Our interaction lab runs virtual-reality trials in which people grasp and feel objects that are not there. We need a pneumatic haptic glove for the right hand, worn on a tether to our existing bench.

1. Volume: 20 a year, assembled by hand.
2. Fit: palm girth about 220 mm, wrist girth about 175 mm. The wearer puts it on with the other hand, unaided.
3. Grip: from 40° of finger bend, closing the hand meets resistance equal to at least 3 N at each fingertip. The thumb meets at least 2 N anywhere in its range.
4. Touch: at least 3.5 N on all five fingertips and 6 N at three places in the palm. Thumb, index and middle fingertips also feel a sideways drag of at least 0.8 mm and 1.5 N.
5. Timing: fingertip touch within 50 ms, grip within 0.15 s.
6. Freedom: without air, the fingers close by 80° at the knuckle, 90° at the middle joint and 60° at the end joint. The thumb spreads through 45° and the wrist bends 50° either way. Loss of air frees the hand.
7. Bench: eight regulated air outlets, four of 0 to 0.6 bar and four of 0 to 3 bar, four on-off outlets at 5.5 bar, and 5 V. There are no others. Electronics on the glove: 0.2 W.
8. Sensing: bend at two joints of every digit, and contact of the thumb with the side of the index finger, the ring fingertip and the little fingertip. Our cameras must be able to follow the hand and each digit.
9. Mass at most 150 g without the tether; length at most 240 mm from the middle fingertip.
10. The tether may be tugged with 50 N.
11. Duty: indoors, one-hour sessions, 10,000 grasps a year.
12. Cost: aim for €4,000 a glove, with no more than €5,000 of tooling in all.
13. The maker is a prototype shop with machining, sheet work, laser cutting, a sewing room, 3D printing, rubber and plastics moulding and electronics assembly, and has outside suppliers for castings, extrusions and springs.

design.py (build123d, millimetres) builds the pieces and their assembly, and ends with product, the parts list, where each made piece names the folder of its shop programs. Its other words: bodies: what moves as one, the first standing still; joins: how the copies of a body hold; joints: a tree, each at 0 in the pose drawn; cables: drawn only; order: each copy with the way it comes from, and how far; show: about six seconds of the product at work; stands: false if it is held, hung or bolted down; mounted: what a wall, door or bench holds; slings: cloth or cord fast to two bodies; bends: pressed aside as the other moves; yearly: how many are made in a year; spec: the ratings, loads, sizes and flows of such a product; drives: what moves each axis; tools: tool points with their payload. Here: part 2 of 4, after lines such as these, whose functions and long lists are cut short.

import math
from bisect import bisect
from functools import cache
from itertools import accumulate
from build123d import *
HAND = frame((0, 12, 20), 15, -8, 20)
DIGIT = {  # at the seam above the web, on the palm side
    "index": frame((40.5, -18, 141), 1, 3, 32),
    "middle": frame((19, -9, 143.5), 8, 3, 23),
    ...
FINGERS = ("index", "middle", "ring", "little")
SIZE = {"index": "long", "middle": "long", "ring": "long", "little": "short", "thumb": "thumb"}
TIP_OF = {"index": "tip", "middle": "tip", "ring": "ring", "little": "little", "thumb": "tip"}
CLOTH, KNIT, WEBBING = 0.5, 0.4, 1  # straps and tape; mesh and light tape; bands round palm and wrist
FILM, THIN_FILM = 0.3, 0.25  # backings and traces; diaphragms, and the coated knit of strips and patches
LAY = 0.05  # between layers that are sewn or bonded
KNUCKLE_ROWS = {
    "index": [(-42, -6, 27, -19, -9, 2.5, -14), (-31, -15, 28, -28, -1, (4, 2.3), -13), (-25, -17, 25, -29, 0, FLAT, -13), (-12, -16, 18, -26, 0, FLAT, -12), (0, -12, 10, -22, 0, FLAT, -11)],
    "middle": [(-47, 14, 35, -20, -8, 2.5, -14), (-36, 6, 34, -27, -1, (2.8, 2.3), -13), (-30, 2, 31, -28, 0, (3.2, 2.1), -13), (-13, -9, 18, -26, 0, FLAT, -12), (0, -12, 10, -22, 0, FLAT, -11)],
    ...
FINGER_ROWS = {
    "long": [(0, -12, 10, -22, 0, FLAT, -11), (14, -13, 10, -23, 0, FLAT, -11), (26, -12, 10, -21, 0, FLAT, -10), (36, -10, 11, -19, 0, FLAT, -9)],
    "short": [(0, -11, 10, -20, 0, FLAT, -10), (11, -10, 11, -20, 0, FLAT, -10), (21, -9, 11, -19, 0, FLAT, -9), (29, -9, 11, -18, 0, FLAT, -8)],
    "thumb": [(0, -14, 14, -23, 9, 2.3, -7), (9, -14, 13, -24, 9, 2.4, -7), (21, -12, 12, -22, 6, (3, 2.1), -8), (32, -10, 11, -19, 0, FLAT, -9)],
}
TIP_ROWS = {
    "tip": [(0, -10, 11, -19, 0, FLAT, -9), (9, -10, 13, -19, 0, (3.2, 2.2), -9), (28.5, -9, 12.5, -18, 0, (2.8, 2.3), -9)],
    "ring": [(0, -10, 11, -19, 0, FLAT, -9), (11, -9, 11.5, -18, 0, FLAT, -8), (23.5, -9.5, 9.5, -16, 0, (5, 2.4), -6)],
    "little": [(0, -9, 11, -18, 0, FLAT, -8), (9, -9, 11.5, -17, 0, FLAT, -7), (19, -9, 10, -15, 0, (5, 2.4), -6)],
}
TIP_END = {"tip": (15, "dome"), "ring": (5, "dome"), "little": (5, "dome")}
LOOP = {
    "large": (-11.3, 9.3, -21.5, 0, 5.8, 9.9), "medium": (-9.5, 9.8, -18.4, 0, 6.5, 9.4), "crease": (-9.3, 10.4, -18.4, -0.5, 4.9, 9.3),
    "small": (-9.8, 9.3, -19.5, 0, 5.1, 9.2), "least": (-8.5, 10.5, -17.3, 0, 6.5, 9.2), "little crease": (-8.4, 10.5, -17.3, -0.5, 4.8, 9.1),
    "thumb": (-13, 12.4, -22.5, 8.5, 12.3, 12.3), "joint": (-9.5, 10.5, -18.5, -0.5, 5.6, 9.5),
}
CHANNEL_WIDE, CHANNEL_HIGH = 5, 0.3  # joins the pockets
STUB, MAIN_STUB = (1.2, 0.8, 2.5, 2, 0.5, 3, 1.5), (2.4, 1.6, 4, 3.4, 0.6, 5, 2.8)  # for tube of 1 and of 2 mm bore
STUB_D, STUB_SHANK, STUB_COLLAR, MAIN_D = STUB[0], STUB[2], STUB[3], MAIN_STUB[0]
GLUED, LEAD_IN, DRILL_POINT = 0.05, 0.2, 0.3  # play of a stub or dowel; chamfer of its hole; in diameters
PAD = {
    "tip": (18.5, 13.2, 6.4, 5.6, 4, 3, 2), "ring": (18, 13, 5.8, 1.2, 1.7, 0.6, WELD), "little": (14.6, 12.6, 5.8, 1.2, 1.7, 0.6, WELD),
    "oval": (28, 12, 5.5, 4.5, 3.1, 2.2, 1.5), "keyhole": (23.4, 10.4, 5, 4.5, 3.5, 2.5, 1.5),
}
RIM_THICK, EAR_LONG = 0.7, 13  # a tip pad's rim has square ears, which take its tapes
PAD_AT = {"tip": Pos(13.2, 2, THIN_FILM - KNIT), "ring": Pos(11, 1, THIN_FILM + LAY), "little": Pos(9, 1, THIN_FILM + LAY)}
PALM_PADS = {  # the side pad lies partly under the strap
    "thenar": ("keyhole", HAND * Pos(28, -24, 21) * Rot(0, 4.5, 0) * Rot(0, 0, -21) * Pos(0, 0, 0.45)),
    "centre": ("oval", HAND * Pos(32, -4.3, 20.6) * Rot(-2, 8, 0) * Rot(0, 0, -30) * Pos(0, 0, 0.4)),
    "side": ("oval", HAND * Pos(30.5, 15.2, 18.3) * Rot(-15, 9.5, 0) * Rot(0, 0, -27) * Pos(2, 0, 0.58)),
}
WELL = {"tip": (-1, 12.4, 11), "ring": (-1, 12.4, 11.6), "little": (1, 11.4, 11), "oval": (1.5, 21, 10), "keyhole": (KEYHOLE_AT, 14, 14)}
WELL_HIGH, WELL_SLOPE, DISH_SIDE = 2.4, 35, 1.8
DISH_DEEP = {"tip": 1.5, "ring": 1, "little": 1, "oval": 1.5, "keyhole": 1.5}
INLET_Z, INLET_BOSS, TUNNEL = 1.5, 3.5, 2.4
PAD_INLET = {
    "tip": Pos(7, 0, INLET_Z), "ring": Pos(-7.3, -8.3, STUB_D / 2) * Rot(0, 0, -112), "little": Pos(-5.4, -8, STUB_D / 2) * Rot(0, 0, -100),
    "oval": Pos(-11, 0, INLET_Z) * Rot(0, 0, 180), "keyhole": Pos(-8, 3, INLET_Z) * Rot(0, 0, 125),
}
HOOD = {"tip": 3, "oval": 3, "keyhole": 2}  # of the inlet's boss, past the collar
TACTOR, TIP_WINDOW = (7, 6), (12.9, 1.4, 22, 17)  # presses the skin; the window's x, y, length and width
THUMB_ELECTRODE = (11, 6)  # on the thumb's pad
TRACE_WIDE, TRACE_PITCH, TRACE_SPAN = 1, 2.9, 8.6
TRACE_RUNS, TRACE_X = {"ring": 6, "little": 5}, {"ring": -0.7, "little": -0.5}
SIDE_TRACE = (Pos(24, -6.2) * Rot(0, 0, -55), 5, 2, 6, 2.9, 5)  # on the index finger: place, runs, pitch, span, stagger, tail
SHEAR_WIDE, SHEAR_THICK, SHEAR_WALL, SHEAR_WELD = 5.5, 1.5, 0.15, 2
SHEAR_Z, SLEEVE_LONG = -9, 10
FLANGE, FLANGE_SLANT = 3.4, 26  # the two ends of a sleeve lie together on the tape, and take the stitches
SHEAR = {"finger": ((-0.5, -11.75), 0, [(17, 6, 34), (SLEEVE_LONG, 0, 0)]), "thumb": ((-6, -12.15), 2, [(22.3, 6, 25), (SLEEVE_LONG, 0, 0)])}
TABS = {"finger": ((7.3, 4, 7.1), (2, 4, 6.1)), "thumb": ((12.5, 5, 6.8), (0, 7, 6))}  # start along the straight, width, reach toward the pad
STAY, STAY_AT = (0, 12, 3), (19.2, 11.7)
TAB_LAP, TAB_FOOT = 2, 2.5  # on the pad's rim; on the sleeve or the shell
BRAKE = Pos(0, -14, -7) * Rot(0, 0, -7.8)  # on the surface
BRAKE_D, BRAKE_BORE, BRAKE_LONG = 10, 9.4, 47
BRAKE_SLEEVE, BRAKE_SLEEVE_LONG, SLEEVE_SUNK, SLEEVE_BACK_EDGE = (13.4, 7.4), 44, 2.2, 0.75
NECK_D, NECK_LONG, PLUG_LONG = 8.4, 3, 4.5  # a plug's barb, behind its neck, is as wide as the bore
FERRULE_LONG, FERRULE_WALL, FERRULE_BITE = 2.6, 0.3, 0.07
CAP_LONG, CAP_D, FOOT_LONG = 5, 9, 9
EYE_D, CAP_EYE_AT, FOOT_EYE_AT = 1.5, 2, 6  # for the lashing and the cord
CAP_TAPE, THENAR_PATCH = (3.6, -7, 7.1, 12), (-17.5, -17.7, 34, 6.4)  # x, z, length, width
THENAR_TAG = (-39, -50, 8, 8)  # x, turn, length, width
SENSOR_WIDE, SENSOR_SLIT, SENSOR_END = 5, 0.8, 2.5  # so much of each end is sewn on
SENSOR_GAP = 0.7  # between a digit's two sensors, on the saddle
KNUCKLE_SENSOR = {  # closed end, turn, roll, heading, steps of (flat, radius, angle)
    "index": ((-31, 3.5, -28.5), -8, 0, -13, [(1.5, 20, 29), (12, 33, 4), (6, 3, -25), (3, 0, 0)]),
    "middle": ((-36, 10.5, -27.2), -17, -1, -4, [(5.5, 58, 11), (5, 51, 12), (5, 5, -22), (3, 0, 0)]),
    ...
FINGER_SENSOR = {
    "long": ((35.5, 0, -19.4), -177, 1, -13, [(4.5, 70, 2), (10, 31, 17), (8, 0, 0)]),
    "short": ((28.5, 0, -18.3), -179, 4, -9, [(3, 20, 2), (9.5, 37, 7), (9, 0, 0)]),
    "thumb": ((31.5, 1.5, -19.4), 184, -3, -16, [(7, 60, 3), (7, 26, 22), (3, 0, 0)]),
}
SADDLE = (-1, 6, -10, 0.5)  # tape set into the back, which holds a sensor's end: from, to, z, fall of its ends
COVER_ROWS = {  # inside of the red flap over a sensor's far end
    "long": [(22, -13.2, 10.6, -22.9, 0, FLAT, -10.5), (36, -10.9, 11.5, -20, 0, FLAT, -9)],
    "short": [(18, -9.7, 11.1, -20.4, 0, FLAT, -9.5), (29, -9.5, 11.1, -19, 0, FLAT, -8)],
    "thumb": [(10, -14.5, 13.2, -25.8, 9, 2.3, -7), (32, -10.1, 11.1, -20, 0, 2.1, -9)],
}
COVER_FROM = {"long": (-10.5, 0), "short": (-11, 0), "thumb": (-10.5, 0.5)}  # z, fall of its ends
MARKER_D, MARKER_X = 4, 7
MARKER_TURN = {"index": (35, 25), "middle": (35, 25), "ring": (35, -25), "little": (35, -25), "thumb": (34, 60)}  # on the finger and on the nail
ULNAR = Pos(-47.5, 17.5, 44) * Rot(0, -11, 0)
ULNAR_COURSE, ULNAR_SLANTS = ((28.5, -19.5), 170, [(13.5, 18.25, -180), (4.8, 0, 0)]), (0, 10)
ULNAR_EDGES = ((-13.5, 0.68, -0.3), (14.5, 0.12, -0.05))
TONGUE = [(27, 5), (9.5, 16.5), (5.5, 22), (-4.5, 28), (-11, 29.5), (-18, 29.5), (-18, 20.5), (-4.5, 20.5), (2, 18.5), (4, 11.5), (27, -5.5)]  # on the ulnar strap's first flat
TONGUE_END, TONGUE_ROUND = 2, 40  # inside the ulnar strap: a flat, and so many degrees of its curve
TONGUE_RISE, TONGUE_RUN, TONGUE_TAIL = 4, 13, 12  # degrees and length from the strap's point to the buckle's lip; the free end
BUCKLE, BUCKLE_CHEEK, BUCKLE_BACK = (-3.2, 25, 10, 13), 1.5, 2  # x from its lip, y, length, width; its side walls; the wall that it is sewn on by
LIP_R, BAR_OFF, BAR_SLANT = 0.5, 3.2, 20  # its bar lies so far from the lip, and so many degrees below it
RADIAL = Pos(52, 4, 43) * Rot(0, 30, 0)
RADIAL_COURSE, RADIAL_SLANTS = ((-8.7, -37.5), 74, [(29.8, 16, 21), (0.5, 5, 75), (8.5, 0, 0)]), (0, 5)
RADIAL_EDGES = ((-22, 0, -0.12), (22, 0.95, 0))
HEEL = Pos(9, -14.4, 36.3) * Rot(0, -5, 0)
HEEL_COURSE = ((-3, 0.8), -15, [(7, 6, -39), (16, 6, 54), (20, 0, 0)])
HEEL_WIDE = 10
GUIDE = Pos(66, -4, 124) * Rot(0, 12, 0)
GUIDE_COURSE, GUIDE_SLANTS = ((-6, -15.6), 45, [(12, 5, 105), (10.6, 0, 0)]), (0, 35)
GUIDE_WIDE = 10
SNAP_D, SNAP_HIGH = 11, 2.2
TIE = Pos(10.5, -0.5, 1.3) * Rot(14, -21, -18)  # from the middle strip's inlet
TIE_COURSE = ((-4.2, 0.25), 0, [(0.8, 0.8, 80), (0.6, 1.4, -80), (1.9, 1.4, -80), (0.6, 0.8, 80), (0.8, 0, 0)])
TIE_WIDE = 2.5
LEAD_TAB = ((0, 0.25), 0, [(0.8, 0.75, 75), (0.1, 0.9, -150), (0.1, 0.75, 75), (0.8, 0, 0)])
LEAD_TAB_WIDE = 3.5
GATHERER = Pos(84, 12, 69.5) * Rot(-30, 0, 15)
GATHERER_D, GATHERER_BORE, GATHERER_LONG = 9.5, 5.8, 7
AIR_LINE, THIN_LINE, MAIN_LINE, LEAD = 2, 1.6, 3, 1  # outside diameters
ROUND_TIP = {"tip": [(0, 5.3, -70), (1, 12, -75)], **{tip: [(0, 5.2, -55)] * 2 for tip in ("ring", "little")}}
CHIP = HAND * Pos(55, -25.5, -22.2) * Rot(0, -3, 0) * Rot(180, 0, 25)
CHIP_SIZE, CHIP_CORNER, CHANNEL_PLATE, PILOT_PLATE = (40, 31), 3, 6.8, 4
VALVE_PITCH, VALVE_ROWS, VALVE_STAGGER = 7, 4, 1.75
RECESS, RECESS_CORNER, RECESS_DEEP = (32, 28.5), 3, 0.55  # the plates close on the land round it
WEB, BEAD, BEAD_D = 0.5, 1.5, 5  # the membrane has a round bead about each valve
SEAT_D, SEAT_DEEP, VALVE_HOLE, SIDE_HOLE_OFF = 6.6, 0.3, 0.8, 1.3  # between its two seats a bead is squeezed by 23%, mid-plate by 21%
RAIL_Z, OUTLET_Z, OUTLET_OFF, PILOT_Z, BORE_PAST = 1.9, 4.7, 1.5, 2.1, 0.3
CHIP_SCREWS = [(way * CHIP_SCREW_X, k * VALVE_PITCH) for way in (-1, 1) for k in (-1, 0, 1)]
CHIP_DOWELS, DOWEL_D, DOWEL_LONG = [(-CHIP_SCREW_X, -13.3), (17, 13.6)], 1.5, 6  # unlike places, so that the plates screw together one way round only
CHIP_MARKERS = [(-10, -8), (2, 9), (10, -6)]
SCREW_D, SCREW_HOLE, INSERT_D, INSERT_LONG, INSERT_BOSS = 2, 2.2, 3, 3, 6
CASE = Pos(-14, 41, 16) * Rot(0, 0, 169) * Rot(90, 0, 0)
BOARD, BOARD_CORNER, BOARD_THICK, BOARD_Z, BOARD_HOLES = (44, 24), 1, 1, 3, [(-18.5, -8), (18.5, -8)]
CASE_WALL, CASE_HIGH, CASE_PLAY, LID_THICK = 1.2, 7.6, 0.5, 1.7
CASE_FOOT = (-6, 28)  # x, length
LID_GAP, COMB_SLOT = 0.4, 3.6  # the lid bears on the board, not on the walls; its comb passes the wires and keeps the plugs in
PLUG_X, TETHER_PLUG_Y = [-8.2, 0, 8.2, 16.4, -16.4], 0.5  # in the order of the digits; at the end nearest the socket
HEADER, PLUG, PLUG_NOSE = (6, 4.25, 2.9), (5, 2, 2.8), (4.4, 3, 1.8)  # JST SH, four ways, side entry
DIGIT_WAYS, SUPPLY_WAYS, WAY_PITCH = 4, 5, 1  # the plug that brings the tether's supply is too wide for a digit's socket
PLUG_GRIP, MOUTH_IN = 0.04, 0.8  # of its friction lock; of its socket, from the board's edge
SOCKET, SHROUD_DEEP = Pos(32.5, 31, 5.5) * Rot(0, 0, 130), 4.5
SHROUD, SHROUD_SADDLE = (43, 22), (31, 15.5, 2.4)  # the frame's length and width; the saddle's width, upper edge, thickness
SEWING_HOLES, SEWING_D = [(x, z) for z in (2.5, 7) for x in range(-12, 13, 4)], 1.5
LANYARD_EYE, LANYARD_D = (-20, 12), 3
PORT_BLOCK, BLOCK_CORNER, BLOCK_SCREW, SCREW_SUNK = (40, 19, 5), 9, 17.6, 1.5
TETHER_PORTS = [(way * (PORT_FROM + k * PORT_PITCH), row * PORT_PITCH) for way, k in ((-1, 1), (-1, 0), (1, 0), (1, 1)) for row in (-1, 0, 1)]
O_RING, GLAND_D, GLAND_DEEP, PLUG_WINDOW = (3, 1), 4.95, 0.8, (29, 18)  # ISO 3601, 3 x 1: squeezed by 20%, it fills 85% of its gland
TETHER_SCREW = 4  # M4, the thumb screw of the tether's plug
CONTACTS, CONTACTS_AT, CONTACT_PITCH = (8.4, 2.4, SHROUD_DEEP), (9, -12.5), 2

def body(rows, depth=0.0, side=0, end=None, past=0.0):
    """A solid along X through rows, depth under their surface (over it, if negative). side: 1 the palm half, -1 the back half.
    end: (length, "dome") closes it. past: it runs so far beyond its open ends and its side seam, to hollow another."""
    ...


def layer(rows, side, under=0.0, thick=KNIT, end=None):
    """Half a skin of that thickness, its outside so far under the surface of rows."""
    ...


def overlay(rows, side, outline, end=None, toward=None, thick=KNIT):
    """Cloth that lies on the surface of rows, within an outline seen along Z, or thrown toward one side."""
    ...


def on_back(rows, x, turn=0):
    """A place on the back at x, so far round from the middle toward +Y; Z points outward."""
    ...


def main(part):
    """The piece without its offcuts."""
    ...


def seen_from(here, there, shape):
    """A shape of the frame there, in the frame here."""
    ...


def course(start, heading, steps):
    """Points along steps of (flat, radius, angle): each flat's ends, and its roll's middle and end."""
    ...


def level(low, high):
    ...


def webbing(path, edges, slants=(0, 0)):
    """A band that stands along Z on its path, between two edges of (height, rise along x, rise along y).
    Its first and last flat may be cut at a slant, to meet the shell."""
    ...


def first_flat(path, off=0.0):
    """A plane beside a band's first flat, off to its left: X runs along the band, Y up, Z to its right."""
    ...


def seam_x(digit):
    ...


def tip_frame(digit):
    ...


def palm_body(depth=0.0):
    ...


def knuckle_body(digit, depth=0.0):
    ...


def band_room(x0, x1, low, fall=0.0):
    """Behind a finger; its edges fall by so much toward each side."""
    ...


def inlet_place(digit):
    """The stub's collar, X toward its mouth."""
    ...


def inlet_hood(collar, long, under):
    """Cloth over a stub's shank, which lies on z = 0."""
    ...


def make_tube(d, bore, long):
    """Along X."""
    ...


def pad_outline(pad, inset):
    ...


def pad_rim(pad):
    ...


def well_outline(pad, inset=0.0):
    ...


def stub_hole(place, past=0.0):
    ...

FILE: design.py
@cache
def make_pad_cap(pad):
    """Tough resin. Its stub is glued into a solid boss, and lies under the boss's hood."""
    (high, edge), mouth = PAD[pad][4:6], Plane(PAD_INLET[pad] * Plane.YZ.location)
    outline, rim, well, inner_end = pad_outline(pad, 0), pad_rim(pad), well_outline(pad), (PAD_INLET[pad] * Pos(-STUB_SHANK - 0.5, 0)).position
    with BuildPart() as cap:
        extrude(outline, amount=high, dir=(0, 0, 1))
        fillet(cap.edges().group_by(Axis.Z)[-1], edge)
        extrude(rim, amount=RIM_THICK, dir=(0, 0, 1))
        with BuildSketch(mouth.offset(-STUB_SHANK)):
            Circle(INLET_BOSS / 2)
            Rectangle(INLET_BOSS, INLET_Z, align=(Align.CENTER, Align.MAX))
        extrude(amount=STUB_SHANK + HOOD[pad])
        split(bisect_by=Plane.XY, keep=Keep.TOP)
        extrude(well, amount=WELL_HIGH, taper=WELL_SLOPE, mode=Mode.SUBTRACT)
        with BuildSketch():
            SlotCenterPoint(((inner_end.X + WELL[pad][0]) / 2, inner_end.Y / 2), (inner_end.X, inner_end.Y), STUB_D + 0.2)
        extrude(amount=INLET_Z + STUB_D / 2 + 0.1, mode=Mode.SUBTRACT)
        with BuildSketch(mouth):
            Circle(TUNNEL / 2)
            Rectangle(TUNNEL, 2 * INLET_Z, align=(Align.CENTER, Align.MAX))
        extrude(amount=10, mode=Mode.SUBTRACT)
        add(stub_hole(PAD_INLET[pad], 0.5), mode=Mode.SUBTRACT)
    return cap.part


def patch_relief(pad, under):
    """Pouch and inlet, over the diaphragm at z = 0."""
    (high, edge), outline, hood = PAD[pad][4:6], pad_outline(pad, under), inlet_hood(PAD_INLET[pad], STUB_SHANK + 1, under)
    with BuildPart() as relief:
        extrude(outline, amount=high - under, dir=(0, 0, 1))
        fillet(relief.edges().group_by(Axis.Z)[-1], edge - under)
        add(hood)
    return relief.part


def make_patch(pad):
    """A flat pouch of coated knit. Vented, it is limp, and folds with the end joint."""
    rim, reliefs = pad_rim(pad), (patch_relief(pad, 0), patch_relief(pad, THIN_FILM))
    with BuildPart() as patch:
        add(reliefs[0])
        extrude(rim, amount=PAD[pad][4], dir=(0, 0, 1), mode=Mode.INTERSECT)
        extrude(rim, amount=THIN_FILM, dir=(0, 0, 1))
        add(reliefs[1], mode=Mode.SUBTRACT)
    return patch.part


def dish(pad, under):
    """From the flange's top, or so far under it."""
    foot, top = well_outline(pad, under / 3), well_outline(pad, DISH_SIDE + under / 3)
    with BuildPart() as form:
        loft([Pos(0, 0, -under) * foot, Pos(0, 0, DISH_DEEP[pad] - under) * top], ruled=True)
    return form.part


@cache
def make_diaphragm(pad):
    rim, dishes = pad_rim(pad), (dish(pad, 0), dish(pad, THIN_FILM))
    with BuildPart() as diaphragm:
        extrude(rim, amount=THIN_FILM, dir=(0, 0, -1))
        add(dishes[0])
        add(dishes[1], mode=Mode.SUBTRACT)
    return diaphragm.part


@cache
def make_tactor(thick):
    with BuildPart() as tactor:
        with BuildSketch():
            SlotOverall(*TACTOR)
        extrude(amount=thick)
    return tactor.part


def under_dish(pad):
    return Pos(WELL[pad][0], 0, -THIN_FILM)


def pad_frame(digit):
    return tip_frame(digit) * PAD_AT[TIP_OF[digit]]


def serpentine(runs, pitch, span, stagger=0.0, tail=0.0):
    """Runs along Y, from the near end to the far one."""
    turns = [(span / 2 + tail * (k == runs)) * (-1) ** k + stagger * (k - runs / 2) for k in range(runs + 1)]
    with BuildSketch() as track:
        with BuildLine():
            for k, (start, y) in enumerate(zip(turns, turns[1:])):
                x = (k - (runs - 1) / 2) * pitch
                Line((x, start), (x, y))
                if k < runs - 1:
                    ThreePointArc((x, y), (x + pitch / 2, y + math.copysign(pitch / 2, y - start)), (x + pitch, y))
        trace(line_width=TRACE_WIDE)
    return track.sketch


def make_trace(pad):
    """Contact electrode."""
    track = serpentine(TRACE_RUNS[pad], TRACE_PITCH, -TRACE_SPAN)
    with BuildPart() as electrode:
        extrude(track, amount=FILM, dir=(0, 0, 1))
    return electrode.part


def make_thumb_electrode():
    """Cloth with a coat of silver ink, on ground. A pinch lays it on one of the three traces"""
    with BuildPart() as electrode:
        with BuildSketch():
            SlotOverall(*THUMB_ELECTRODE)
        extrude(amount=FILM)
    return electrode.part


def make_side_trace():
    track = Plane.XZ * SIDE_TRACE[0] * serpentine(*SIDE_TRACE[1:])
    return main(overlay(FINGER_ROWS["long"], 1, track, toward=(0, -1, 0), thick=CLOTH))


@cache
def make_snap():
    """Its cap has a rounded edge, and a groove round a flat middle."""
    with BuildPart() as snap:
        Cylinder(SNAP_D / 2, SNAP_HIGH, align=(Align.CENTER, Align.CENTER, Align.MIN))
        fillet(snap.edges().sort_by(Axis.Z)[-1], 0.4 * SNAP_HIGH)
        with Locations((0, 0, SNAP_HIGH)):
            Torus(SNAP_D / 2 - 1.6, 0.4, mode=Mode.SUBTRACT)
    return snap.part


# ---- Shear drive
def on_shear(kind, k):
    """The start of the tube's first or second straight, X along it."""
    start, end, _, _ = course(*SHEAR[kind])[k]
    return Pos(0, 0, SHEAR_Z) * Plane(start, end - start, (0, 0, 1)).location


SHEAR_FLAT, SLEEVE_R = SHEAR_WIDE - SHEAR_THICK, (SHEAR_THICK + CLOTH) / 2
# From the flange's edge up the inner side, round the tube and back onto the flange
FLANGE_EDGE = course((SLEEVE_R, 0), -90, [(SHEAR_FLAT / 2 + 0.3, SLEEVE_R, FLANGE_SLANT), (FLANGE, 0, 0)])[-1][1]
SLEEVE_COURSE = (tuple(FLANGE_EDGE), 90 + FLANGE_SLANT, [(FLANGE, SLEEVE_R, -FLANGE_SLANT), (SHEAR_FLAT + 0.3, SLEEVE_R, 180), (SHEAR_FLAT, SLEEVE_R, FLANGE_SLANT + 60),
                                                         (0.27, 1.5 * CLOTH, -60), (FLANGE - 0.4, 0, 0)])


@cache
def make_shear_tube(kind):
    """Welded shut at its far end, and round the stub at its near end."""
    (a, b, middle, c), (_, end, _, _) = course(*SHEAR[kind])
    with BuildPart() as tube:
        for wall, weld, mode in ((0, 0, Mode.ADD), (SHEAR_WALL, SHEAR_WELD, Mode.SUBTRACT)):
            start = a + (b - a).normalized() * weld
            with BuildLine() as path:
                Line(start, b)
                ThreePointArc(b, middle, c)
                Line(c, end + (c - end).normalized() * weld / 2)
            with BuildSketch(Plane(start, (0, 0, 1), b - a)):
                SlotOverall(SHEAR_WIDE - 2 * wall, SHEAR_THICK - 2 * wall)
            sweep(path=path.wire(), mode=mode)
        with BuildSketch(Plane(a, z_dir=b - a)):
            Circle(STUB_D / 2)
        extrude(amount=SHEAR_WELD, mode=Mode.SUBTRACT)
    return tube.part


@cache
def make_sleeve():
    """Its tab is sewn on while it is open, and its flange is sewn shut before the tube goes in: no needle comes near the air."""
    return webbing(SLEEVE_COURSE, level(0, SLEEVE_LONG))


TAB_RADIUS, TAB_Z = SLEEVE_R + CLOTH, SHEAR_Z + SHEAR_FLAT / 2


def tab_course(size):
    """Up the sleeve, round its edge, across to the pad, and along the pad's rim."""
    run, rise = size[2] - TAB_LAP, PAD_AT["tip"].position.Z + RIM_THICK + CLOTH / 2 - TAB_RADIUS - TAB_Z
    slant = math.degrees(math.atan2(run, rise))
    return (-TAB_RADIUS, -TAB_FOOT), 90, [(TAB_FOOT, TAB_RADIUS, -slant), (math.hypot(run, rise), TAB_RADIUS, slant - 90), (TAB_LAP, 0, 0)]


@cache
def make_tab(size):
    return webbing(tab_course(size), level(0, size[1]))


def tab_place(kind, k):
    return on_shear(kind, k) * Pos(TABS[kind][k][0], 0, SHEAR_FLAT / 2) * Plane.YZ.location


STAY_PLACE = Pos(*STAY_AT, TAB_Z) * Rot(0, 0, 180) * Plane.YZ.location


# ---- Thumb brake
BRAKE_AXIS = BRAKE * Pos(0, -BRAKE_D / 2 - 0.3, 0) * Rot(0, 0, 180)  # X toward the wrist
FOOT_INLET = BRAKE_AXIS * Pos(BRAKE_LONG + 2, 0) * Rot(-30, 0, 0) * Pos(0, 0, 0.4 - CAP_D / 2) * Rot(0, 90, 0)
CAP_EYE, FOOT_EYE = BRAKE_AXIS * Pos(-CAP_EYE_AT, 0), BRAKE_AXIS * Pos(BRAKE_LONG + FOOT_EYE_AT, 0)
MUSCLE_ENDS = (Pos(), Pos(BRAKE_LONG, 0) * Rot(0, 0, 180))  # X into the muscle
BRAKE_WALL = (BRAKE_D - BRAKE_BORE) / 2


def make_muscle():
    """A liner in a braid. The ferrules draw both down into the plugs' necks."""
    end = [(0, NECK_D / 2), (NECK_LONG, NECK_D / 2), (NECK_LONG + 0.4, BRAKE_BORE / 2)]
    inside = [*end, *((BRAKE_LONG - x, r) for x, r in end[::-1])]
    with BuildPart() as muscle:
        with BuildSketch():
            Polygon(*inside, *((x, r + BRAKE_WALL) for x, r in inside[::-1]), align=None)
        revolve(axis=Axis.X)
    return muscle.part


@cache
def make_ferrule():
    """As crimped: it is narrower than the barb, so that neither liner nor braid can pull off."""
    bore = NECK_D + 2 * (BRAKE_WALL - FERRULE_BITE)
    return make_tube(bore + 2 * FERRULE_WALL, bore, FERRULE_LONG)


@cache
def barbed_plug():
    with BuildPart() as plug:
        with BuildSketch():
            Polygon((0, 0), (PLUG_LONG, 0), (PLUG_LONG, NECK_D / 2), (NECK_LONG + 0.4, BRAKE_BORE / 2), (NECK_LONG, NECK_D / 2), (0, NECK_D / 2), align=None)
        revolve(axis=Axis.X)
    return plug.part


def make_brake_sleeve():
    thenar = seen_from(BRAKE, Pos(), knuckle_body("thumb", -LAY))
    with BuildPart() as sleeve:
        with BuildSketch(Plane.YZ):
            with Locations((SLEEVE_SUNK, 0)):
                Ellipse(*BRAKE_SLEEVE)
                Ellipse(*(r - KNIT for r in BRAKE_SLEEVE), mode=Mode.SUBTRACT)
                Rectangle(20, 20, align=(Align.MIN, Align.CENTER), mode=Mode.SUBTRACT)
            with Locations((SLEEVE_BACK_EDGE, 0)):
                Rectangle(20, 20, align=(Align.MIN, Align.MAX), mode=Mode.SUBTRACT)
        extrude(amount=-BRAKE_SLEEVE_LONG)
        add(thenar, mode=Mode.SUBTRACT)
    return main(sleeve.part)


def make_cap_tape():
    x, z, long, wide = CAP_TAPE
    with BuildSketch(Plane.XZ.offset(2)) as outline:
        with Locations((x, z)):
            RectangleRounded(long, wide, 1.5)
    return overlay(FINGER_ROWS["thumb"], 0, outline.sketch, toward=(0, -1, 0))


def make_brake_cap():
    """The lashing through its eye bears the pull, and presses its sole onto the cap tape."""
    thumb, plug = seen_from(BRAKE_AXIS, Pos(), body(FINGER_ROWS["thumb"], -KNIT - LAY, past=1)), barbed_plug()
    with BuildPart() as cap:
        with BuildSketch(Plane.YZ):
            Circle(CAP_D / 2)
        extrude(amount=-CAP_LONG)
        fillet(cap.edges().group_by(Axis.X)[0], 2)
        with BuildSketch(Plane.YZ.offset(-0.5)):
            Rectangle(BRAKE_D, CAP_D - 3, align=(Align.MAX, Align.CENTER))
        extrude(amount=1 - CAP_LONG)
        add(thumb, mode=Mode.SUBTRACT)
        add(plug)
        with Locations((-CAP_EYE_AT, 0)):
            Hole(EYE_D / 2)
    return cap.part


def make_brake_foot():
    """Closes the muscle and takes its stub. It lies under the heel strap, and its cord bears the pull"""
    plug = MUSCLE_ENDS[1] * barbed_plug()
    with BuildPart() as foot:
        with BuildSketch(Plane.YZ.offset(BRAKE_LONG)):
            Circle(CAP_D / 2)
        extrude(amount=FOOT_LONG)
        fillet(foot.edges().group_by(Axis.X)[-1], 1.5)
        add(plug)
        with BuildSketch(Plane.YZ.offset(BRAKE_LONG - PLUG_LONG)):
            Circle(1.5)
        extrude(amount=PLUG_LONG + 3, mode=Mode.SUBTRACT)
        with Locations(BRAKE_AXIS.inverse() * FOOT_INLET * Pos(1, 0) * Rot(0, 90, 0)):
            CounterBoreHole((STUB_D + GLUED) / 2, TUNNEL / 2, 1, CAP_D / 2 + 0.6)
        with Locations(BRAKE_AXIS.inverse() * FOOT_EYE):
            Hole(EYE_D / 2)
    return foot.part


# ---- Bend sensors, the tapes that they lie on, and the markers. A sensor is a U of elastic tape, coated with conductive silicone, which
# stretches to twice its length. It is sewn on at its ends only, and a fist stretches it by 70 to 90%; both legs end on the saddle
def back_band(rows, span, under=0.0, end=None):
    """Cloth across the back of a finger."""
    cloth, room = layer(rows, -1, under, end=end), band_room(*span)
    with BuildPart() as band:
        add(cloth)
        add(room, mode=Mode.INTERSECT)
    return band.part


@cache
def make_saddle(size):
    return back_band(FINGER_ROWS[size], SADDLE)


@cache
def make_cover(size):
    """A loose flap, sewn on at the far seam only: mesh and sensor stretch under it."""
    return back_band(COVER_ROWS[size], (0, FINGER_ROWS[size][-1][0] + 1, *COVER_FROM[size]), -KNIT)


def make_nail_band(span):
    return back_band(TIP_ROWS["tip"], span, -LAY - KNIT, TIP_END["tip"])


def sensor_place(sensor):
    at, turn, roll = sensor[:3]
    return Pos(at) * Rot(0, 0, turn) * Rot(90 + roll, 0, 0)


def sensor_course(sensor):
    return (0, 0), *sensor[3:]


def bend_sensor(sensor, legs_end):
    tape = webbing(sensor_course(sensor), level(-SENSOR_WIDE / 2, SENSOR_WIDE / 2))
    with BuildPart() as u:
        add(tape)
        with Locations((2 * SENSOR_END, 0)):
            Box(60, 40, SENSOR_SLIT, align=(Align.MIN, Align.CENTER, Align.CENTER), mode=Mode.SUBTRACT)
        split(bisect_by=Plane(sensor_place(sensor).inverse() * legs_end.location), keep=Keep.BOTTOM)
    return u.part


@cache
def make_finger_sensor(size):
    """From the far seam to the saddle"""
    return bend_sensor(FINGER_SENSOR[size], Plane.YZ.offset(SENSOR_END + SENSOR_GAP).reverse())


def make_knuckle_sensor(digit):
    """From behind the knuckle to the saddle"""
    return bend_sensor(KNUCKLE_SENSOR[digit], Plane.YZ.offset(SENSOR_END))


def make_thenar_patch():
    x, z, long, wide = THENAR_PATCH
    with BuildSketch(Plane.XZ.offset(-4)) as outline:
        with Locations((x, z)):
            RectangleRounded(long, wide, 1.5)
    return main(overlay(KNUCKLE_ROWS["thumb"], -1, outline.sketch, toward=(0, -1, 0), thick=CLOTH))


def make_thenar_tag():
    x, turn, long, wide = THENAR_TAG
    under = Plane(on_back(KNUCKLE_ROWS["thumb"], x, turn)).offset(-3)
    with BuildSketch(under) as outline:
        RectangleRounded(long, wide, 1.5)
    return overlay(KNUCKLE_ROWS["thumb"], -1, outline.sketch, toward=tuple(under.z_dir), thick=CLOTH)


@cache
def make_lead_tab():
    """Red tape, which holds a lead at the side of the end joint."""
    return webbing(LEAD_TAB, level(-LEAD_TAB_WIDE / 2, LEAD_TAB_WIDE / 2))

def lead_tab_place(digit):
    """On the thumb side of the crease; Y points outward."""
    y0, _, z0, _, _, back = LOOP["little crease" if digit == "little" else "crease"]
    return DIGIT[digit] * Plane((seam_x(digit) + 0.6, y0, z0 + back + 2), (1, 0, 0), (0, 0, -1)).location


@cache
def make_marker():
    with BuildPart() as marker:
        Cylinder(MARKER_D / 2 + 0.2, 0.6, align=(Align.CENTER, Align.CENTER, Align.MIN))
        with Locations((0, 0, MARKER_D / 2 + 0.3)):
            Sphere(MARKER_D / 2)
    return marker.part


def marker_places(digit):
    """On the saddle, on the cover and on the nail."""
    size, (turn, aside) = SIZE[digit], MARKER_TURN[digit]
    nail = tip_frame(digit) * on_back(TIP_ROWS[TIP_OF[digit]], MARKER_X, aside) * Pos(0, 0, (KNIT + LAY) * (TIP_OF[digit] == "tip"))
    cover = on_back(COVER_ROWS[size], seam_x(digit) - SENSOR_END, turn) * Pos(0, 0, KNIT)
    return [DIGIT[digit] * on_back(FINGER_ROWS[size], SADDLE[1] / 2, turn), DIGIT[digit] * cover, nail]


# ---- Straps
def make_ulnar_strap():
    """Gathers the lines at the edge of the hand, and closes the palm band."""
    return webbing(ULNAR_COURSE, ULNAR_EDGES, ULNAR_SLANTS)


BAR_R = LIP_R + CLOTH + LAY
ROUND_LIP, ROUND_BAR = LIP_R + CLOTH / 2, BAR_R + CLOTH / 2


def tongue_course():
    """Along the inside of the ulnar strap, over the buckle's lip, down round its bar, and out again between itself and the lip."""
    flat, radius, _ = ULNAR_COURSE[2][0]
    start = course((0, -CLOTH / 2), 0, [(flat, radius - CLOTH, -TONGUE_ROUND), (TONGUE_END, 0, 0)])[-1][1]
    cross = math.degrees(math.asin((ROUND_LIP + ROUND_BAR) / BAR_OFF))
    steps = [(TONGUE_END, radius - CLOTH, TONGUE_ROUND), (flat, ROUND_BAR, -TONGUE_RISE), (TONGUE_RUN, ROUND_BAR, BAR_SLANT), (BAR_OFF, ROUND_BAR, 180 + cross),
             (BAR_OFF * math.cos(math.radians(cross)), ROUND_LIP, -BAR_SLANT - cross), (TONGUE_TAIL, 0, 0)]
    return tuple(start), 180 - TONGUE_ROUND, steps


TONGUE_AT = ULNAR * first_flat(ULNAR_COURSE, -CLOTH / 2).location * Rot(-90, 0, 0)
BUCKLE_AT = TONGUE_AT * Pos(course(*tongue_course())[2][1]) * Rot(0, 0, -TONGUE_RISE) * Rot(90, 0, 0)  # in the tongue, over the lip; Z toward the palm


def make_tongue():
    """Only its last 8 mm are sewn to the ulnar strap, whose point lies loose over it; the rest can be drawn through the buckle"""
    band = webbing(tongue_course(), level(-40, 40))
    with BuildPart() as tongue:
        with BuildSketch(Plane.XZ):
            Polygon(TONGUE, align=None)
        extrude(amount=10, both=True)
        add(band, mode=Mode.INTERSECT)
    return tongue.part


def make_buckle():
    """A ladder lock: the tongue's pull presses its own free end onto the lip, and lifting the tongue frees it.
    It is threaded first, then sewn on round its back wall, through the mesh and the palm band's holes."""
    x, y, long, wide = BUCKLE
    slot, back, palm = wide - 2 * BUCKLE_CHEEK, x - long / 2 + BUCKLE_BACK, seen_from(BUCKLE_AT, HAND, palm_body(-LAY))
    with BuildPart() as buckle:
        with BuildSketch(Plane.XY.offset(CLOTH / 2)):
            with Locations((x, y)):
                RectangleRounded(long, wide, BUCKLE_CHEEK)
        extrude(amount=10)
        with BuildSketch(Plane.XZ.offset(-y)):
            with Locations((back, 0)):
                Rectangle(long, wide, align=Align.MIN)
            with Locations((-LIP_R, ROUND_BAR - LIP_R)):
                RectangleRounded(long, wide, LIP_R, align=Align.MIN, mode=Mode.SUBTRACT)
            with Locations(Pos(0, ROUND_BAR) * Rot(0, 0, -BAR_SLANT) * Pos(-BAR_OFF, 0)):
                Circle(BAR_R, mode=Mode.SUBTRACT)
        extrude(amount=slot / 2, both=True, mode=Mode.SUBTRACT)
        add(palm, mode=Mode.SUBTRACT)
    return main(buckle.part)


def make_radial_strap():
    return webbing(RADIAL_COURSE, RADIAL_EDGES, RADIAL_SLANTS)


def make_heel_strap():
    band = webbing(HEEL_COURSE, level(-HEEL_WIDE / 2, HEEL_WIDE / 2))
    with BuildPart() as strap:
        add(band)
        split(bisect_by=heel_end(), keep=Keep.BOTTOM)
    return strap.part


def heel_end():
    """The heel strap ends on the inside of the radial strap."""
    return Plane(HEEL.inverse() * RADIAL * first_flat(RADIAL_COURSE, CLOTH / 2).location)


def make_guide_strap():
    """Holds the lines of the index finger beside the knuckle."""
    return webbing(GUIDE_COURSE, level(-GUIDE_WIDE / 2, GUIDE_WIDE / 2), GUIDE_SLANTS)


def make_tie():
    return webbing(TIE_COURSE, level(-TIE_WIDE / 2, TIE_WIDE / 2))


def make_gatherer():
    with BuildPart() as ring:
        with BuildSketch(Plane.XY):
            with Locations(((GATHERER_D + GATHERER_BORE) / 4, 0)):
                RectangleRounded((GATHERER_D - GATHERER_BORE) / 2, GATHERER_LONG, 0.8)
        revolve(axis=Axis.Y)
    return ring.part


SNAPS = (HEEL * first_flat(HEEL_COURSE, -CLOTH / 2).location * Pos(1.6, -0.2), GUIDE * first_flat(GUIDE_COURSE, -CLOTH / 2).location * Pos(GUIDE_COURSE[2][0][0] - 4, 3.5))


# ---- Valve chip: sixteen membrane valves in four pilot rows, on eight rails
# A row's pilot pressure lays the membrane on its four seats, and their chambers keep their air. When the row is vented, each takes
# the pressure of its own rail, up or down, all at once. Four rails of low pressure join the outer rows, which feed the pads; four of high
# pressure join the inner rows, which feed strips, muscle and shear tubes. Rails and rows are drilled, so that no groove runs under a bead
GRID = [VALVE_PITCH * (k - (VALVE_ROWS - 1) / 2) for k in range(VALVE_ROWS)]
SEATS = [(x + (VALVE_STAGGER if abs(y) < VALVE_PITCH else -VALVE_STAGGER), y) for y in GRID for x in GRID]
SIDE_HOLES = [(x + SIDE_HOLE_OFF, y) for x, y in SEATS]
FLOOR = CHANNEL_PLATE - RECESS_DEEP


def from_edge(side, x, y, z, d):
    """A bore from one of the chip's long edges to y: the mouth with X outward, diameter, depth."""
    return Pos(x, side * CHIP_SIZE[1] / 2, z) * Rot(0, 0, side * 90), d + GLUED, CHIP_SIZE[1] / 2 - side * y + BORE_PAST


OUTLETS = [from_edge(math.copysign(1, y), x + OUTLET_OFF, y, OUTLET_Z, STUB_D) for x, y in SEATS]
RAILS = [from_edge(side, x - side * VALVE_STAGGER, y, RAIL_Z, MAIN_D) for side, y in ((1, GRID[0]), (-1, GRID[2])) for x in GRID]  # low, high
PILOT_ROWS, PILOT_ENDS = ([(Pos(side * CHIP_SIZE[0] / 2, y, PILOT_Z) * Rot(0, 0, 90 - 90 * side), MAIN_D + GLUED, CHIP_SIZE[0] / 2 + BORE_PAST) for y in GRID]
                          for side in (-1, 1))  # drilled from both ends; a pin stops the far one


def cross_holes(bores):
    for mouth, d, deep in bores:
        with Locations(mouth * Rot(0, 90, 0)):
            CounterSinkHole(d / 2, d / 2 + LEAD_IN, deep, 90)
            with Locations(Pos(0, 0, -deep) * Rot(180, 0, 0)):
                Cone(d / 2, 0, DRILL_POINT * d, align=(Align.CENTER, Align.CENTER, Align.MIN), mode=Mode.SUBTRACT)


def chip_outline():
    with BuildSketch() as outline:
        RectangleRounded(*CHIP_SIZE, CHIP_CORNER)
        with Locations(CHIP_SCREWS):
            Circle(SCREW_HOLE / 2, mode=Mode.SUBTRACT)
        with Locations(CHIP_DOWELS):
            Circle((DOWEL_D + GLUED) / 2, mode=Mode.SUBTRACT)
    return outline.sketch


def recess_outline(inset):
    with BuildSketch() as outline:
        RectangleRounded(RECESS[0] - 2 * inset, RECESS[1] - 2 * inset, RECESS_CORNER - inset)
    return outline.sketch


def make_channel_plate():
    outline, recess = chip_outline(), Pos(0, 0, FLOOR) * recess_outline(0)
    with BuildPart() as plate:
        extrude(outline, amount=CHANNEL_PLATE)
        extrude(recess, amount=RECESS_DEEP, mode=Mode.SUBTRACT)
        for places, d, deep in ((SEATS, SEAT_D, SEAT_DEEP), (SEATS, VALVE_HOLE, FLOOR - RAIL_Z), (SIDE_HOLES, VALVE_HOLE, FLOOR - OUTLET_Z)):
            with BuildSketch(Plane.XY.offset(FLOOR)):
                with Locations(places):
                    Circle(d / 2)
            extrude(amount=-deep, mode=Mode.SUBTRACT)
        cross_holes(RAILS + OUTLETS)
    return plate.part


def make_membrane():
    """Silicone of 50 Shore A. Each bead seals its valve all round, on both plates."""
    outline = recess_outline(0.2)
    with BuildPart() as membrane:
        extrude(outline, amount=WEB / 2, both=True)
        with Locations(SEATS):
            Torus(BEAD_D / 2, BEAD / 2)
    return membrane.part


def make_pilot_plate():
    """Its seats are shallow, so that they back the membrane of an open valve."""
    outline = chip_outline()
    with BuildPart() as plate:
        extrude(outline, amount=PILOT_PLATE)
        for d, deep in ((SEAT_D, SEAT_DEEP), (VALVE_HOLE, PILOT_Z)):
            with BuildSketch():
                with Locations(SEATS):
                    Circle(d / 2)
            extrude(amount=deep, mode=Mode.SUBTRACT)
        cross_holes(PILOT_ROWS + PILOT_ENDS)
    return plate.part


def make_carrier():
    """A frame that follows the back of the hand."""
    hand = seen_from(CHIP, HAND, palm_body(-LAY))
    with BuildPart() as carrier:
        with BuildSketch():
            RectangleRounded(*CHIP_SIZE, CHIP_CORNER)
            RectangleRounded(CHIP_SIZE[0] - 6, CHIP_SIZE[1] - 5, 6, mode=Mode.SUBTRACT)
            with Locations(CHIP_SCREWS):
                Circle(INSERT_BOSS / 2)
        extrude(amount=-12)
        add(hand, mode=Mode.SUBTRACT)
        with BuildSketch():
            with Locations(CHIP_SCREWS):
                Circle(INSERT_D / 2)
        extrude(amount=-INSERT_LONG - 1, mode=Mode.SUBTRACT)
    return main(carrier.part)


# ---- Wrist board in its case
ROOM = tuple(size + 2 * CASE_PLAY for size in BOARD)
CASE_SIZE = tuple(size + 2 * CASE_WALL for size in ROOM)
BOARD_TOP = BOARD_Z + BOARD_THICK
MOUTH_Y = BOARD[1] / 2 - MOUTH_IN
PLUGS = [*(Pos(x, MOUTH_Y, BOARD_TOP) for x in PLUG_X), Pos(MOUTH_IN - BOARD[0] / 2, TETHER_PLUG_Y, BOARD_TOP) * Rot(0, 0, 90)]  # five digits, tether
PLUG_WAYS = [DIGIT_WAYS] * len(DIGIT) + [SUPPLY_WAYS]


def widened(size, ways):
    """A size of a digit's connector, for one of so many ways."""
    return size[0] + (ways - DIGIT_WAYS) * WAY_PITCH, *size[1:]


def make_board():
    with BuildPart() as board:
        with BuildSketch():
            RectangleRounded(*BOARD, BOARD_CORNER)
            with Locations(BOARD_HOLES):
                Circle(SCREW_HOLE / 2, mode=Mode.SUBTRACT)
        extrude(amount=BOARD_THICK)
    return board.part


def make_case():
    wrist = seen_from(CASE, HAND, palm_body(-WEBBING - 2 * LAY))
    with BuildPart() as case:
        with BuildSketch():
            with Locations((CASE_FOOT[0], 0)):
                RectangleRounded(CASE_FOOT[1], CASE_SIZE[1] - 4, 2)
                RectangleRounded(CASE_FOOT[1] - 4, CASE_SIZE[1] - 8, 1, mode=Mode.SUBTRACT)
        extrude(amount=-8)
        add(wrist, mode=Mode.SUBTRACT)
        with BuildSketch():
            RectangleRounded(*CASE_SIZE, 2.5)
        extrude(amount=CASE_HIGH - LID_GAP)
        with BuildSketch(Plane.XY.offset(CASE_WALL)):
            RectangleRounded(*ROOM, 1.3)
        extrude(amount=CASE_HIGH, mode=Mode.SUBTRACT)
        with BuildSketch(Plane.XY.offset(BOARD_Z)):
            with Locations(BOARD_HOLES):
                Circle(INSERT_BOSS / 2)
        extrude(amount=-INSERT_LONG - 2)
        with BuildSketch(Plane.XY.offset(BOARD_Z)):
            with Locations((0, BOARD[1] / 2)):
                Rectangle(BOARD[0] - 4, 2)
        extrude(amount=CASE_WALL - BOARD_Z)
        with BuildSketch(Plane.XY.offset(BOARD_Z)):
            with Locations(BOARD_HOLES):
                Circle(INSERT_D / 2)
        extrude(amount=-INSERT_LONG - 1, mode=Mode.SUBTRACT)
        for plug, ways in zip(PLUGS, PLUG_WAYS):
            with Locations(plug * Pos(0, 0, -CASE_PLAY)):
                Box(*widened((PLUG[0] + 2 * CASE_PLAY, 4, CASE_HIGH), ways), align=(Align.CENTER, Align.MIN, Align.MIN), mode=Mode.SUBTRACT)
    return case.part


def make_lid():
    with BuildPart() as lid:
        with BuildSketch():
            RectangleRounded(*CASE_SIZE, 2.5)
        extrude(amount=LID_THICK)
        chamfer(lid.edges().group_by(Axis.Z)[-1], 0.5)
        with BuildSketch():
            with Locations(BOARD_HOLES):
                Circle(2.3)
        extrude(amount=BOARD_TOP - CASE_HIGH)
        for plug, wide in ((PLUGS[1], BOARD[0] - 2), (PLUGS[5], 2 * PLUG[0])):
            with Locations(plug * Pos(0, MOUTH_IN + CASE_PLAY + 2 * CASE_WALL + LID_GAP, CASE_WALL - BOARD_TOP)):
                Box(wide, 2 * CASE_WALL + LID_GAP, CASE_WALL, align=(Align.CENTER, Align.MAX, Align.MAX))
                Box(wide, CASE_WALL, CASE_WALL + CASE_HIGH - BOARD_TOP, align=(Align.CENTER, Align.MAX, Align.MAX))
        for plug, ways in zip(PLUGS, PLUG_WAYS):
            with Locations(plug * Pos(0, MOUTH_IN + CASE_PLAY + CASE_WALL, -BOARD_TOP)):
                Box(*widened((COMB_SLOT, 2 * CASE_WALL, CASE_HIGH), ways), align=(Align.CENTER, Align.MIN, Align.MAX), mode=Mode.SUBTRACT)
        with Locations([(*at, LID_THICK) for at in BOARD_HOLES]):
            CounterBoreHole(SCREW_HOLE / 2 + 0.1, 2.1, LID_THICK - CASE_WALL)
    return lid.part


@cache
def make_header(ways):
    """Its mouth is at the origin."""
    with BuildPart() as header:
        Box(*widened(HEADER, ways), align=(Align.CENTER, Align.MAX, Align.MIN))
        with Locations((0, 0, HEADER[2] / 2 + 0.2)):
            Box(*widened(PLUG_NOSE, ways), align=(Align.CENTER, Align.MAX, Align.CENTER), mode=Mode.SUBTRACT)
    return header.part


@cache
def make_plug(ways):
    with BuildPart() as plug:
        with Locations((0, 0, 0.1)):
            Box(*widened(PLUG, ways), align=(Align.CENTER, Align.MIN, Align.MIN))
        with Locations((0, 0, HEADER[2] / 2 + 0.2)):
            Box(*widened((PLUG_NOSE[0] + PLUG_GRIP, *PLUG_NOSE[1:]), ways), align=(Align.CENTER, Align.MAX, Align.CENTER))
    return plug.part


# ---- Tether socket: twelve air ports and four contacts
BLOCK_PORTS = [Pos(x, y, PORT_BLOCK[2]) * Rot(0, -90, 0) for x, y in TETHER_PORTS]
BLOCK_BORES = [(port, MAIN_D + GLUED, PORT_BLOCK[2]) for port in BLOCK_PORTS]
BLOCK_SCREWS = [(-BLOCK_SCREW, 0), (BLOCK_SCREW, 0)]


def make_port_block():
    """One thumb screw draws the tether's plug onto its underside, metal to metal, and frees it. Each port has an O-ring in a gland of its own."""
    with BuildPart() as block:
        with BuildSketch():
            RectangleRounded(*PORT_BLOCK[:2], BLOCK_CORNER)
            Circle(TETHER_SCREW / 2, mode=Mode.SUBTRACT)
            with Locations(BLOCK_SCREWS):
                Circle(SCREW_D / 2, mode=Mode.SUBTRACT)
        extrude(amount=PORT_BLOCK[2])
        with BuildSketch():
            with Locations(TETHER_PORTS):
                Circle(GLAND_D / 2)
        extrude(amount=GLAND_DEEP, mode=Mode.SUBTRACT)
        cross_holes(BLOCK_BORES)
    return block.part


@cache
def make_o_ring():
    bore, cord = O_RING
    with BuildPart() as ring:
        Torus((bore + cord) / 2, cord / 2)
    return ring.part


def make_shroud():
    """Takes the tether's plug, which a key turns the right way round; the tether's lanyard is tied in its eye. The frame runs into the saddle
    at its full width. The saddle is sewn to the wrist base by two rows of holes, before the port block goes on."""
    (long, wide), (saddle, high, thick) = SHROUD, SHROUD_SADDLE
    wrist, over = (seen_from(SOCKET, HAND, palm_body(-WEBBING - LAY - off)) for off in (0, thick))
    with BuildPart() as shroud:
        with BuildSketch(Plane.XZ):
            with Locations((0, high - SOCKET.position.Z)):
                RectangleRounded(saddle, high - 2, 3, align=(Align.CENTER, Align.MAX))
            with Locations(SEWING_HOLES):
                Circle(SEWING_D / 2, mode=Mode.SUBTRACT)
        extrude(amount=-wide - 3)
        add(over, mode=Mode.INTERSECT)
        with BuildSketch():
            RectangleRounded(long, wide, BLOCK_CORNER)
            Polygon((-long / 2, wide / 2 - BLOCK_CORNER), (long / 2, wide / 2 - BLOCK_CORNER), (long / 2, wide / 2 - 3), (saddle / 2, wide - 2), (-saddle / 2, wide - 2),
                    (-long / 2, wide / 2 - 3), align=None)
            with Locations(CONTACTS_AT):
                RectangleRounded(CONTACTS[0] + 3.2, CONTACTS[1] + 3.2, 1)
                Rectangle(CONTACTS[0] + 0.2, CONTACTS[1] + 0.2, mode=Mode.SUBTRACT)
            RectangleRounded(*PLUG_WINDOW, 2.5, mode=Mode.SUBTRACT)
            with Locations((0, -PLUG_WINDOW[1] / 2)):
                Rectangle(3, 1.6)
            with Locations(LANYARD_EYE):
                Circle(LANYARD_D / 2 + 2)
                Circle(LANYARD_D / 2, mode=Mode.SUBTRACT)
        extrude(amount=-SHROUD_DEEP)
        with Locations([Pos(x, y, -SHROUD_DEEP) * Rot(180, 0, 0) for x, y in BLOCK_SCREWS]):
            CounterBoreHole(SCREW_HOLE / 2 + 0.1, 2.1, SCREW_SUNK)
        add(wrist, mode=Mode.SUBTRACT)
    return main(shroud.part)


def make_contacts():
    """Its four pads meet the spring pins of the tether's plug."""
    with BuildPart() as block:
        Box(*CONTACTS, align=(Align.CENTER, Align.CENTER, Align.MAX))
        with GridLocations(CONTACT_PITCH, 0, 4, 1):
            Cylinder(0.7, CONTACTS[2] + 0.2, align=(Align.CENTER, Align.CENTER, Align.MAX))
    return block.part


# ---- Standard parts
@cache
def make_screw(long):
    """ISO 4762, M2; it goes in with threadlocker."""
    with BuildPart() as screw:
        Cylinder(1.9, 2, align=(Align.CENTER, Align.CENTER, Align.MIN))
        Cylinder(1, long, align=(Align.CENTER, Align.CENTER, Align.MAX))
        with BuildSketch(Plane.XY.offset(2)):
            RegularPolygon(0.75, 6, major_radius=False)
        extrude(amount=-1.1, mode=Mode.SUBTRACT)
    return screw.part


@cache
def make_insert():
    """It is set hot into the 3 mm hole that its maker asks for."""
    with BuildPart() as insert:
        with BuildSketch():
            Circle(INSERT_D / 2)
            Circle(1, mode=Mode.SUBTRACT)
        extrude(amount=-INSERT_LONG)
    return insert.part


@cache
def make_stub(size):
    """Its shank is glued in up to the collar, which is at the origin; the line is pushed over the barb, from +X."""
    d, bore, shank, collar, thick, stem, barb = size
    tip = thick + stem
    with BuildPart() as stub:
        with BuildSketch():
            Polygon((-shank, bore / 2), (tip, bore / 2), (tip, bore / 2 + 0.1), (tip - barb, barb / 2), (tip - barb, d / 2), (thick, d / 2), (thick, collar / 2),
                    (0, collar / 2), (0, d / 2), (0.1 - shank, d / 2), (-shank, d / 2 - 0.1), align=None)
        revolve(axis=Axis.X)
    return stub.part


@cache
def make_pin(d, long):
    with BuildPart() as pin:
        Cylinder(d / 2, long, align=(Align.CENTER, Align.CENTER, Align.MIN))
        chamfer(pin.edges().filter_by(GeomType.CIRCLE), 0.15)
    return pin.part


# ---- Which digits share a piece
LONG, PADDED, PATCHED = ("index", "middle", "ring"), ("index", "middle", "thumb"), ("ring", "little")
KIND = {"index": "finger", "middle": "finger", "thumb": "thumb"}
WITH_MEDIUM = (*LONG, "thumb")
ON_PANEL, ON_BACKING, ALONG_X = Pos(0, 0, LAY), Pos(0, 0, LAY + FILM), Plane.YZ.location
ON_CHANNEL = ON_BACKING * Pos(0, 0, CHANNEL_HIGH + THIN_FILM)
THUMB = DIGIT["thumb"]
PILOT_AT = CHIP * Pos(0, 0, CHANNEL_PLATE)
PADS = {**{d: (TIP_OF[d], pad_frame(d)) for d in DIGIT}, **PALM_PADS}
INLETS = {  # of the sixteen chambers
    **{f"{d} strip": DIGIT[d] * inlet_place(d) for d in FINGERS}, "thumb brake": THUMB * FOOT_INLET,
    **{f"{name} pad": place * PAD_INLET[pad] for name, (pad, place) in PADS.items()},
    **{f"{d} shear": tip_frame(d) * on_shear(KIND[d], 0) * Rot(0, 0, 180) for d in PADDED},
}
CHIP_STUBS = [CHIP * mouth for mouth, _, _ in OUTLETS]
MAIN_STUBS = [*(PILOT_AT * mouth for mouth, _, _ in PILOT_ROWS), *(CHIP * mouth for mouth, _, _ in RAILS), *(SOCKET * port for port in BLOCK_PORTS)]
MARKERS = [*(place for d in DIGIT for place in marker_places(d)), *(PILOT_AT * Pos(x, y, PILOT_PLATE) for x, y in CHIP_MARKERS)]
INSERTS = [*(CHIP * Pos(at) for at in CHIP_SCREWS), *(CASE * Pos(*at, BOARD_Z) for at in BOARD_HOLES)]

# ---- Where the lines start and end; X points along the line, away from its end
CHAMBERS = ["side pad", "centre pad", "thenar pad", "little pad", "little strip", "ring strip", "middle strip", "index strip",  # four in each row
            "thumb brake", "thumb shear", "middle shear", "index shear", "thumb pad", "ring pad", "middle pad", "index pad"]
TETHER = {  # the port of each
    "pilot 1": 6, "pilot 2": 3, "pilot 3": 0, "pilot 4": 2, "low rail 1": 5, "low rail 2": 1, "low rail 3": 4, "low rail 4": 7,
    "high rail 1": 8, "high rail 2": 11, "high rail 3": 10, "high rail 4": 9,
}
BACKWARD, ALONG_Y = Rot(0, 0, 180), Rot(0, 0, 90)
TIED = [INLETS["middle strip"] * TIE * Pos(0, way * AIR_LINE / 2, AIR_LINE / 2 - 0.15) for way in (-1, 1)]
GATHERED = [[GATHERER * Rot(0, -72 * k, 0) * Pos(-1.8, y) * ALONG_Y for y in (-2.5, 2.5)] for k in (0, 4, 1, 2, 3)]
TERMINALS = {d: DIGIT[d] * on_back(FINGER_ROWS[SIZE[d]], SENSOR_END + SENSOR_GAP / 2) * Pos(0, 0, LAY + KNIT + LEAD / 2) for d in DIGIT}  # on the legs of both sensors
JUNCTIONS, SPLICES = {d: place * BACKWARD * Rot(0, -25, 0) for d, place in TERMINALS.items()}, {d: place * Rot(0, -25, 0) for d, place in TERMINALS.items()}
LEAD_PLUGS = {name: CASE * place * Pos(0, PLUG[1], PLUG[2] / 2) * ALONG_Y for name, place in zip((*DIGIT, "tether"), PLUGS)}
UNDER_TAB = {d: [lead_tab_place(d) * Pos(2.4, 0.6, z) * Rot(0, -90, 0) for z in (-1.5, 1.5)] for d in PATCHED}
CONTACT_TAILS = SOCKET * Pos(CONTACTS_AT) * Rot(0, -90, 0)
ELECTRODES = {d: pad_frame(d) * Pos(TRACE_X[d] - TRACE_PITCH * (TRACE_RUNS[d] - 1) / 2, 0.5 - TRACE_SPAN / 2, PAD[d][4] + FILM + LEAD / 2) * Rot(0, 0, -90) for d in PATCHED}
ELECTRODES["index"] = DIGIT["index"] * Pos(27, -12.9, -9) * Rot(0, 125, 0)
ELECTRODES["thumb"] = pad_frame("thumb") * Pos(-3, 2, PAD["tip"][4] + FILM + LEAD / 2) * Rot(0, 0, 120)


def on_stub(place, size=STUB):
    """A line covers its stub from the collar to the tip."""
    return [place * Pos(size[4], 0), place * Pos(size[4] + size[5], 0)]


def round_tip(digit):
    """The places that a pad's line passes, from its stub to the nail."""
    start, heading = on_stub(INLETS[f"{digit} pad"])[1] * Rot(90, 0, 0), 0
    steps = ROUND_TIP[TIP_OF[digit]]
    for (_, _, middle, end), (_, _, angle) in zip(course((0, 0), 0, steps), steps):
        yield start * Pos(middle) * Rot(0, 0, heading + angle / 2)
        yield start * Pos(end) * Rot(0, 0, heading := heading + angle)


# They slide in their straps and ties; the loops beside the hand and the arches over the joints are their slack for a fist.
# Rails, pilots and leads are looped over the back of the wrist, so that it bends by 60 degrees, and by 30 to the side
ROUTES = {
    "index strip": [("palm", (17.5, -8, 100.5), (15, -7.5, 100.5), (11.5, -6, 100.5), (8, -3.5, 100), TIED[1], (-6, -0.5, 92.5), (-14, 3.5, 86), (-21.5, 1, 76),
         (-28.5, 2, 65.5), (-37.5, 10.5, 54), (-39.5, 17, 54), (-40.5, 27.5, 59.5), (-34.5, 40, 73), (-16.5, 45, 93.5))],
    "middle strip": [("palm", TIED[0], (-12, -2, 92.5), (-16.5, -7, 81.5), (-16.5, -4, 69.5), (-29, 2, 61), (-42.5, 8, 47), (-45, 17, 42), (-38.5, 33.5, 60), (-33, 34.5, 71.5), (-17.5, 41, 90.5))],
    "ring strip": [("palm", (-19.5, 6.5, 92), (-27.5, 5.5, 88), (-36.5, 4.5, 83.5), (-43, 5, 75.5), (-45.5, 7.5, 64.5), (-43, 15.5, 52),
         (-40.5, 22, 50), (-33.5, 32.5, 54.5), (-29.5, 36, 66.5), (-17.5, 43.5, 83.5))],
    "little strip": [("palm", (-35, 8.5, 78), (-44.5, 7.5, 75.5), (-52.5, 10.5, 74.5), (-55.5, 20.5, 67.5), (-49.5, 25, 60.5), (-42.5, 27, 57), (-25.5, 35.5, 67), (-16.5, 38.5, 77))],
    "little pad": [("little tip", *round_tip("little")), ("little middle", (-45.5, 35.5, 131)), ("little proximal", (-41.5, 30.5, 111.5)),
        ("palm", (-39.5, 28.5, 99.5), (-37.5, 28, 89.5), (-40, 28, 81), (-44.5, 28.5, 77), (-53.5, 27.5, 71), (-55, 23, 63), (-46, 21.5, 58.5),
         (-37, 23, 61.5), (-33, 35, 67), (-18, 51, 74))],
    "thenar pad": [("palm", (-7.5, -9.5, 36.5), (-13, -7.5, 33), (-21, -5, 34), (-32, 0.5, 46), (-40, 11.5, 49.5), (-40.5, 18, 66), (-35, 29.5, 72.5), (-25.5, 35.5, 71.5), (-17.5, 49, 74))],
    "centre pad": [("palm", (-23, -8.5, 32.5), (-29, -9.5, 32), (-43, 15, 46), (-48, 20, 62.5), (-40.5, 33.5, 71), (-29, 39, 70), (-16.5, 50, 69))],
    "side pad": [("palm", (-37, 5.5, 24.5), (-41.5, 25, 30), (-39.5, 29, 38.5), (-39, 30, 52.5), (-29, 39, 67), (-16, 45.5, 66.5))],
    "thumb brake": [("palm", (51, -13.5, 57.5), (52.5, -5, 65), (53.5, -2.5, 68), (52, 18, 69), (45, 22.5, 67))],
    "thumb shear": [("thumb proximal", (49.5, -60, 106)), ("thumb metacarpal", (55, -58.5, 94.5), (54.5, -48.5, 80.5), (49.5, -34, 63.5)),
        ("palm", (45.5, -17, 53), (45.5, -11.5, 52), (48, -2.5, 54), (50, 6.5, 60.5), (49.5, 15.5, 67), (44, 25, 74.5))],
    "thumb pad": [("thumb tip", *round_tip("thumb"), (63, -54.5, 129)), ("thumb proximal", (63, -52, 123), (64, -42, 103.5)),
        ("palm", (65, -37, 95), (70.5, -27, 82.5), (68, -16, 71.5), (61, -6.5, 65.5), (55, 5.5, 64), (46, 15.5, 51), (39.5, 28, 42.5), (45, 39, 52.5), (44, 32.5, 63.5))],
    "ring pad": [("ring tip", *round_tip("ring")), ("ring middle", (-15.5, 41, 159.5)), ("ring proximal", (-19, 32.5, 138), (-11.5, 33.5, 122.5)),
        ("palm", (-2.5, 34.5, 114.5), (17, 33, 108), (42, 21, 102), (59.5, 5, 90.5), (70.5, -1.5, 82), (79, 0.5, 77), *GATHERED[0], (74.5, 21.5, 64.5), (57.5, 26, 64), (47.5, 28, 70.5))],
    "middle pad": [("middle tip", *round_tip("middle"), (22.5, 9.5, 191.5)), ("middle middle", (31.5, 13.5, 176.5)), ("middle proximal", (40.5, 18.5, 146.5)),
        ("palm", (52.5, 15, 122), (67, 5.5, 102), (75, 1, 88.5), (82, 2.5, 79), *GATHERED[1], (74.5, 23, 66), (56.5, 25.5, 68.5), (48.5, 26.5, 73.5))],
    "middle shear": [("middle middle", (31.5, -5, 174.5), (37, 2, 161.5)), ("middle proximal", (44.5, 11.5, 143)),
        ("palm", (58, 11.5, 123.5), (69.5, 7, 108.5), (75.5, 2.5, 98), (81, -0.5, 84), (84, 2, 76), *GATHERED[2], (74, 25, 64), (57.5, 30, 72), (49.5, 26.5, 79))],
    "index shear": [("index middle", (57, -18.5, 173.5), (65, -17.5, 165)), ("index proximal", (66.5, -14, 153), (66.5, -11.5, 143), (66.5, -7.5, 125)),
        ("palm", (68.5, -6, 112.5), (75.5, -4.5, 99.5), (82.5, -2.5, 85), (86.5, 2, 77), *GATHERED[3], (76, 28.5, 65.5), (60, 27.5, 74.5), (49, 23.5, 84.5))],

    "index pad": [("index tip", *round_tip("index"), (56.5, -1, 188)), ("index middle", (61.5, -0.5, 176.5), (63, 1, 161)), ("index proximal", (64.5, 2, 145.5)),
        ("palm", (71.5, 2, 126.5), (79, 0, 112.5), (84.5, -1.5, 96.5), (86.5, 2, 81), *GATHERED[4], (75.5, 26, 67.5), (60.5, 28.5, 77.5), (47.5, 26.5, 86))],
    "index lead": [("index proximal", (53, 16, 134.5)), ("index root", (49.5, 27.5, 128.5), (48, 31.5, 119)),
        ("palm", (47.5, 27, 102.5), (47.5, 15.5, 80), (54, 18, 58), (41, 24, 42), (22.5, 32.5, 42), (6.5, 45, 42.5))],
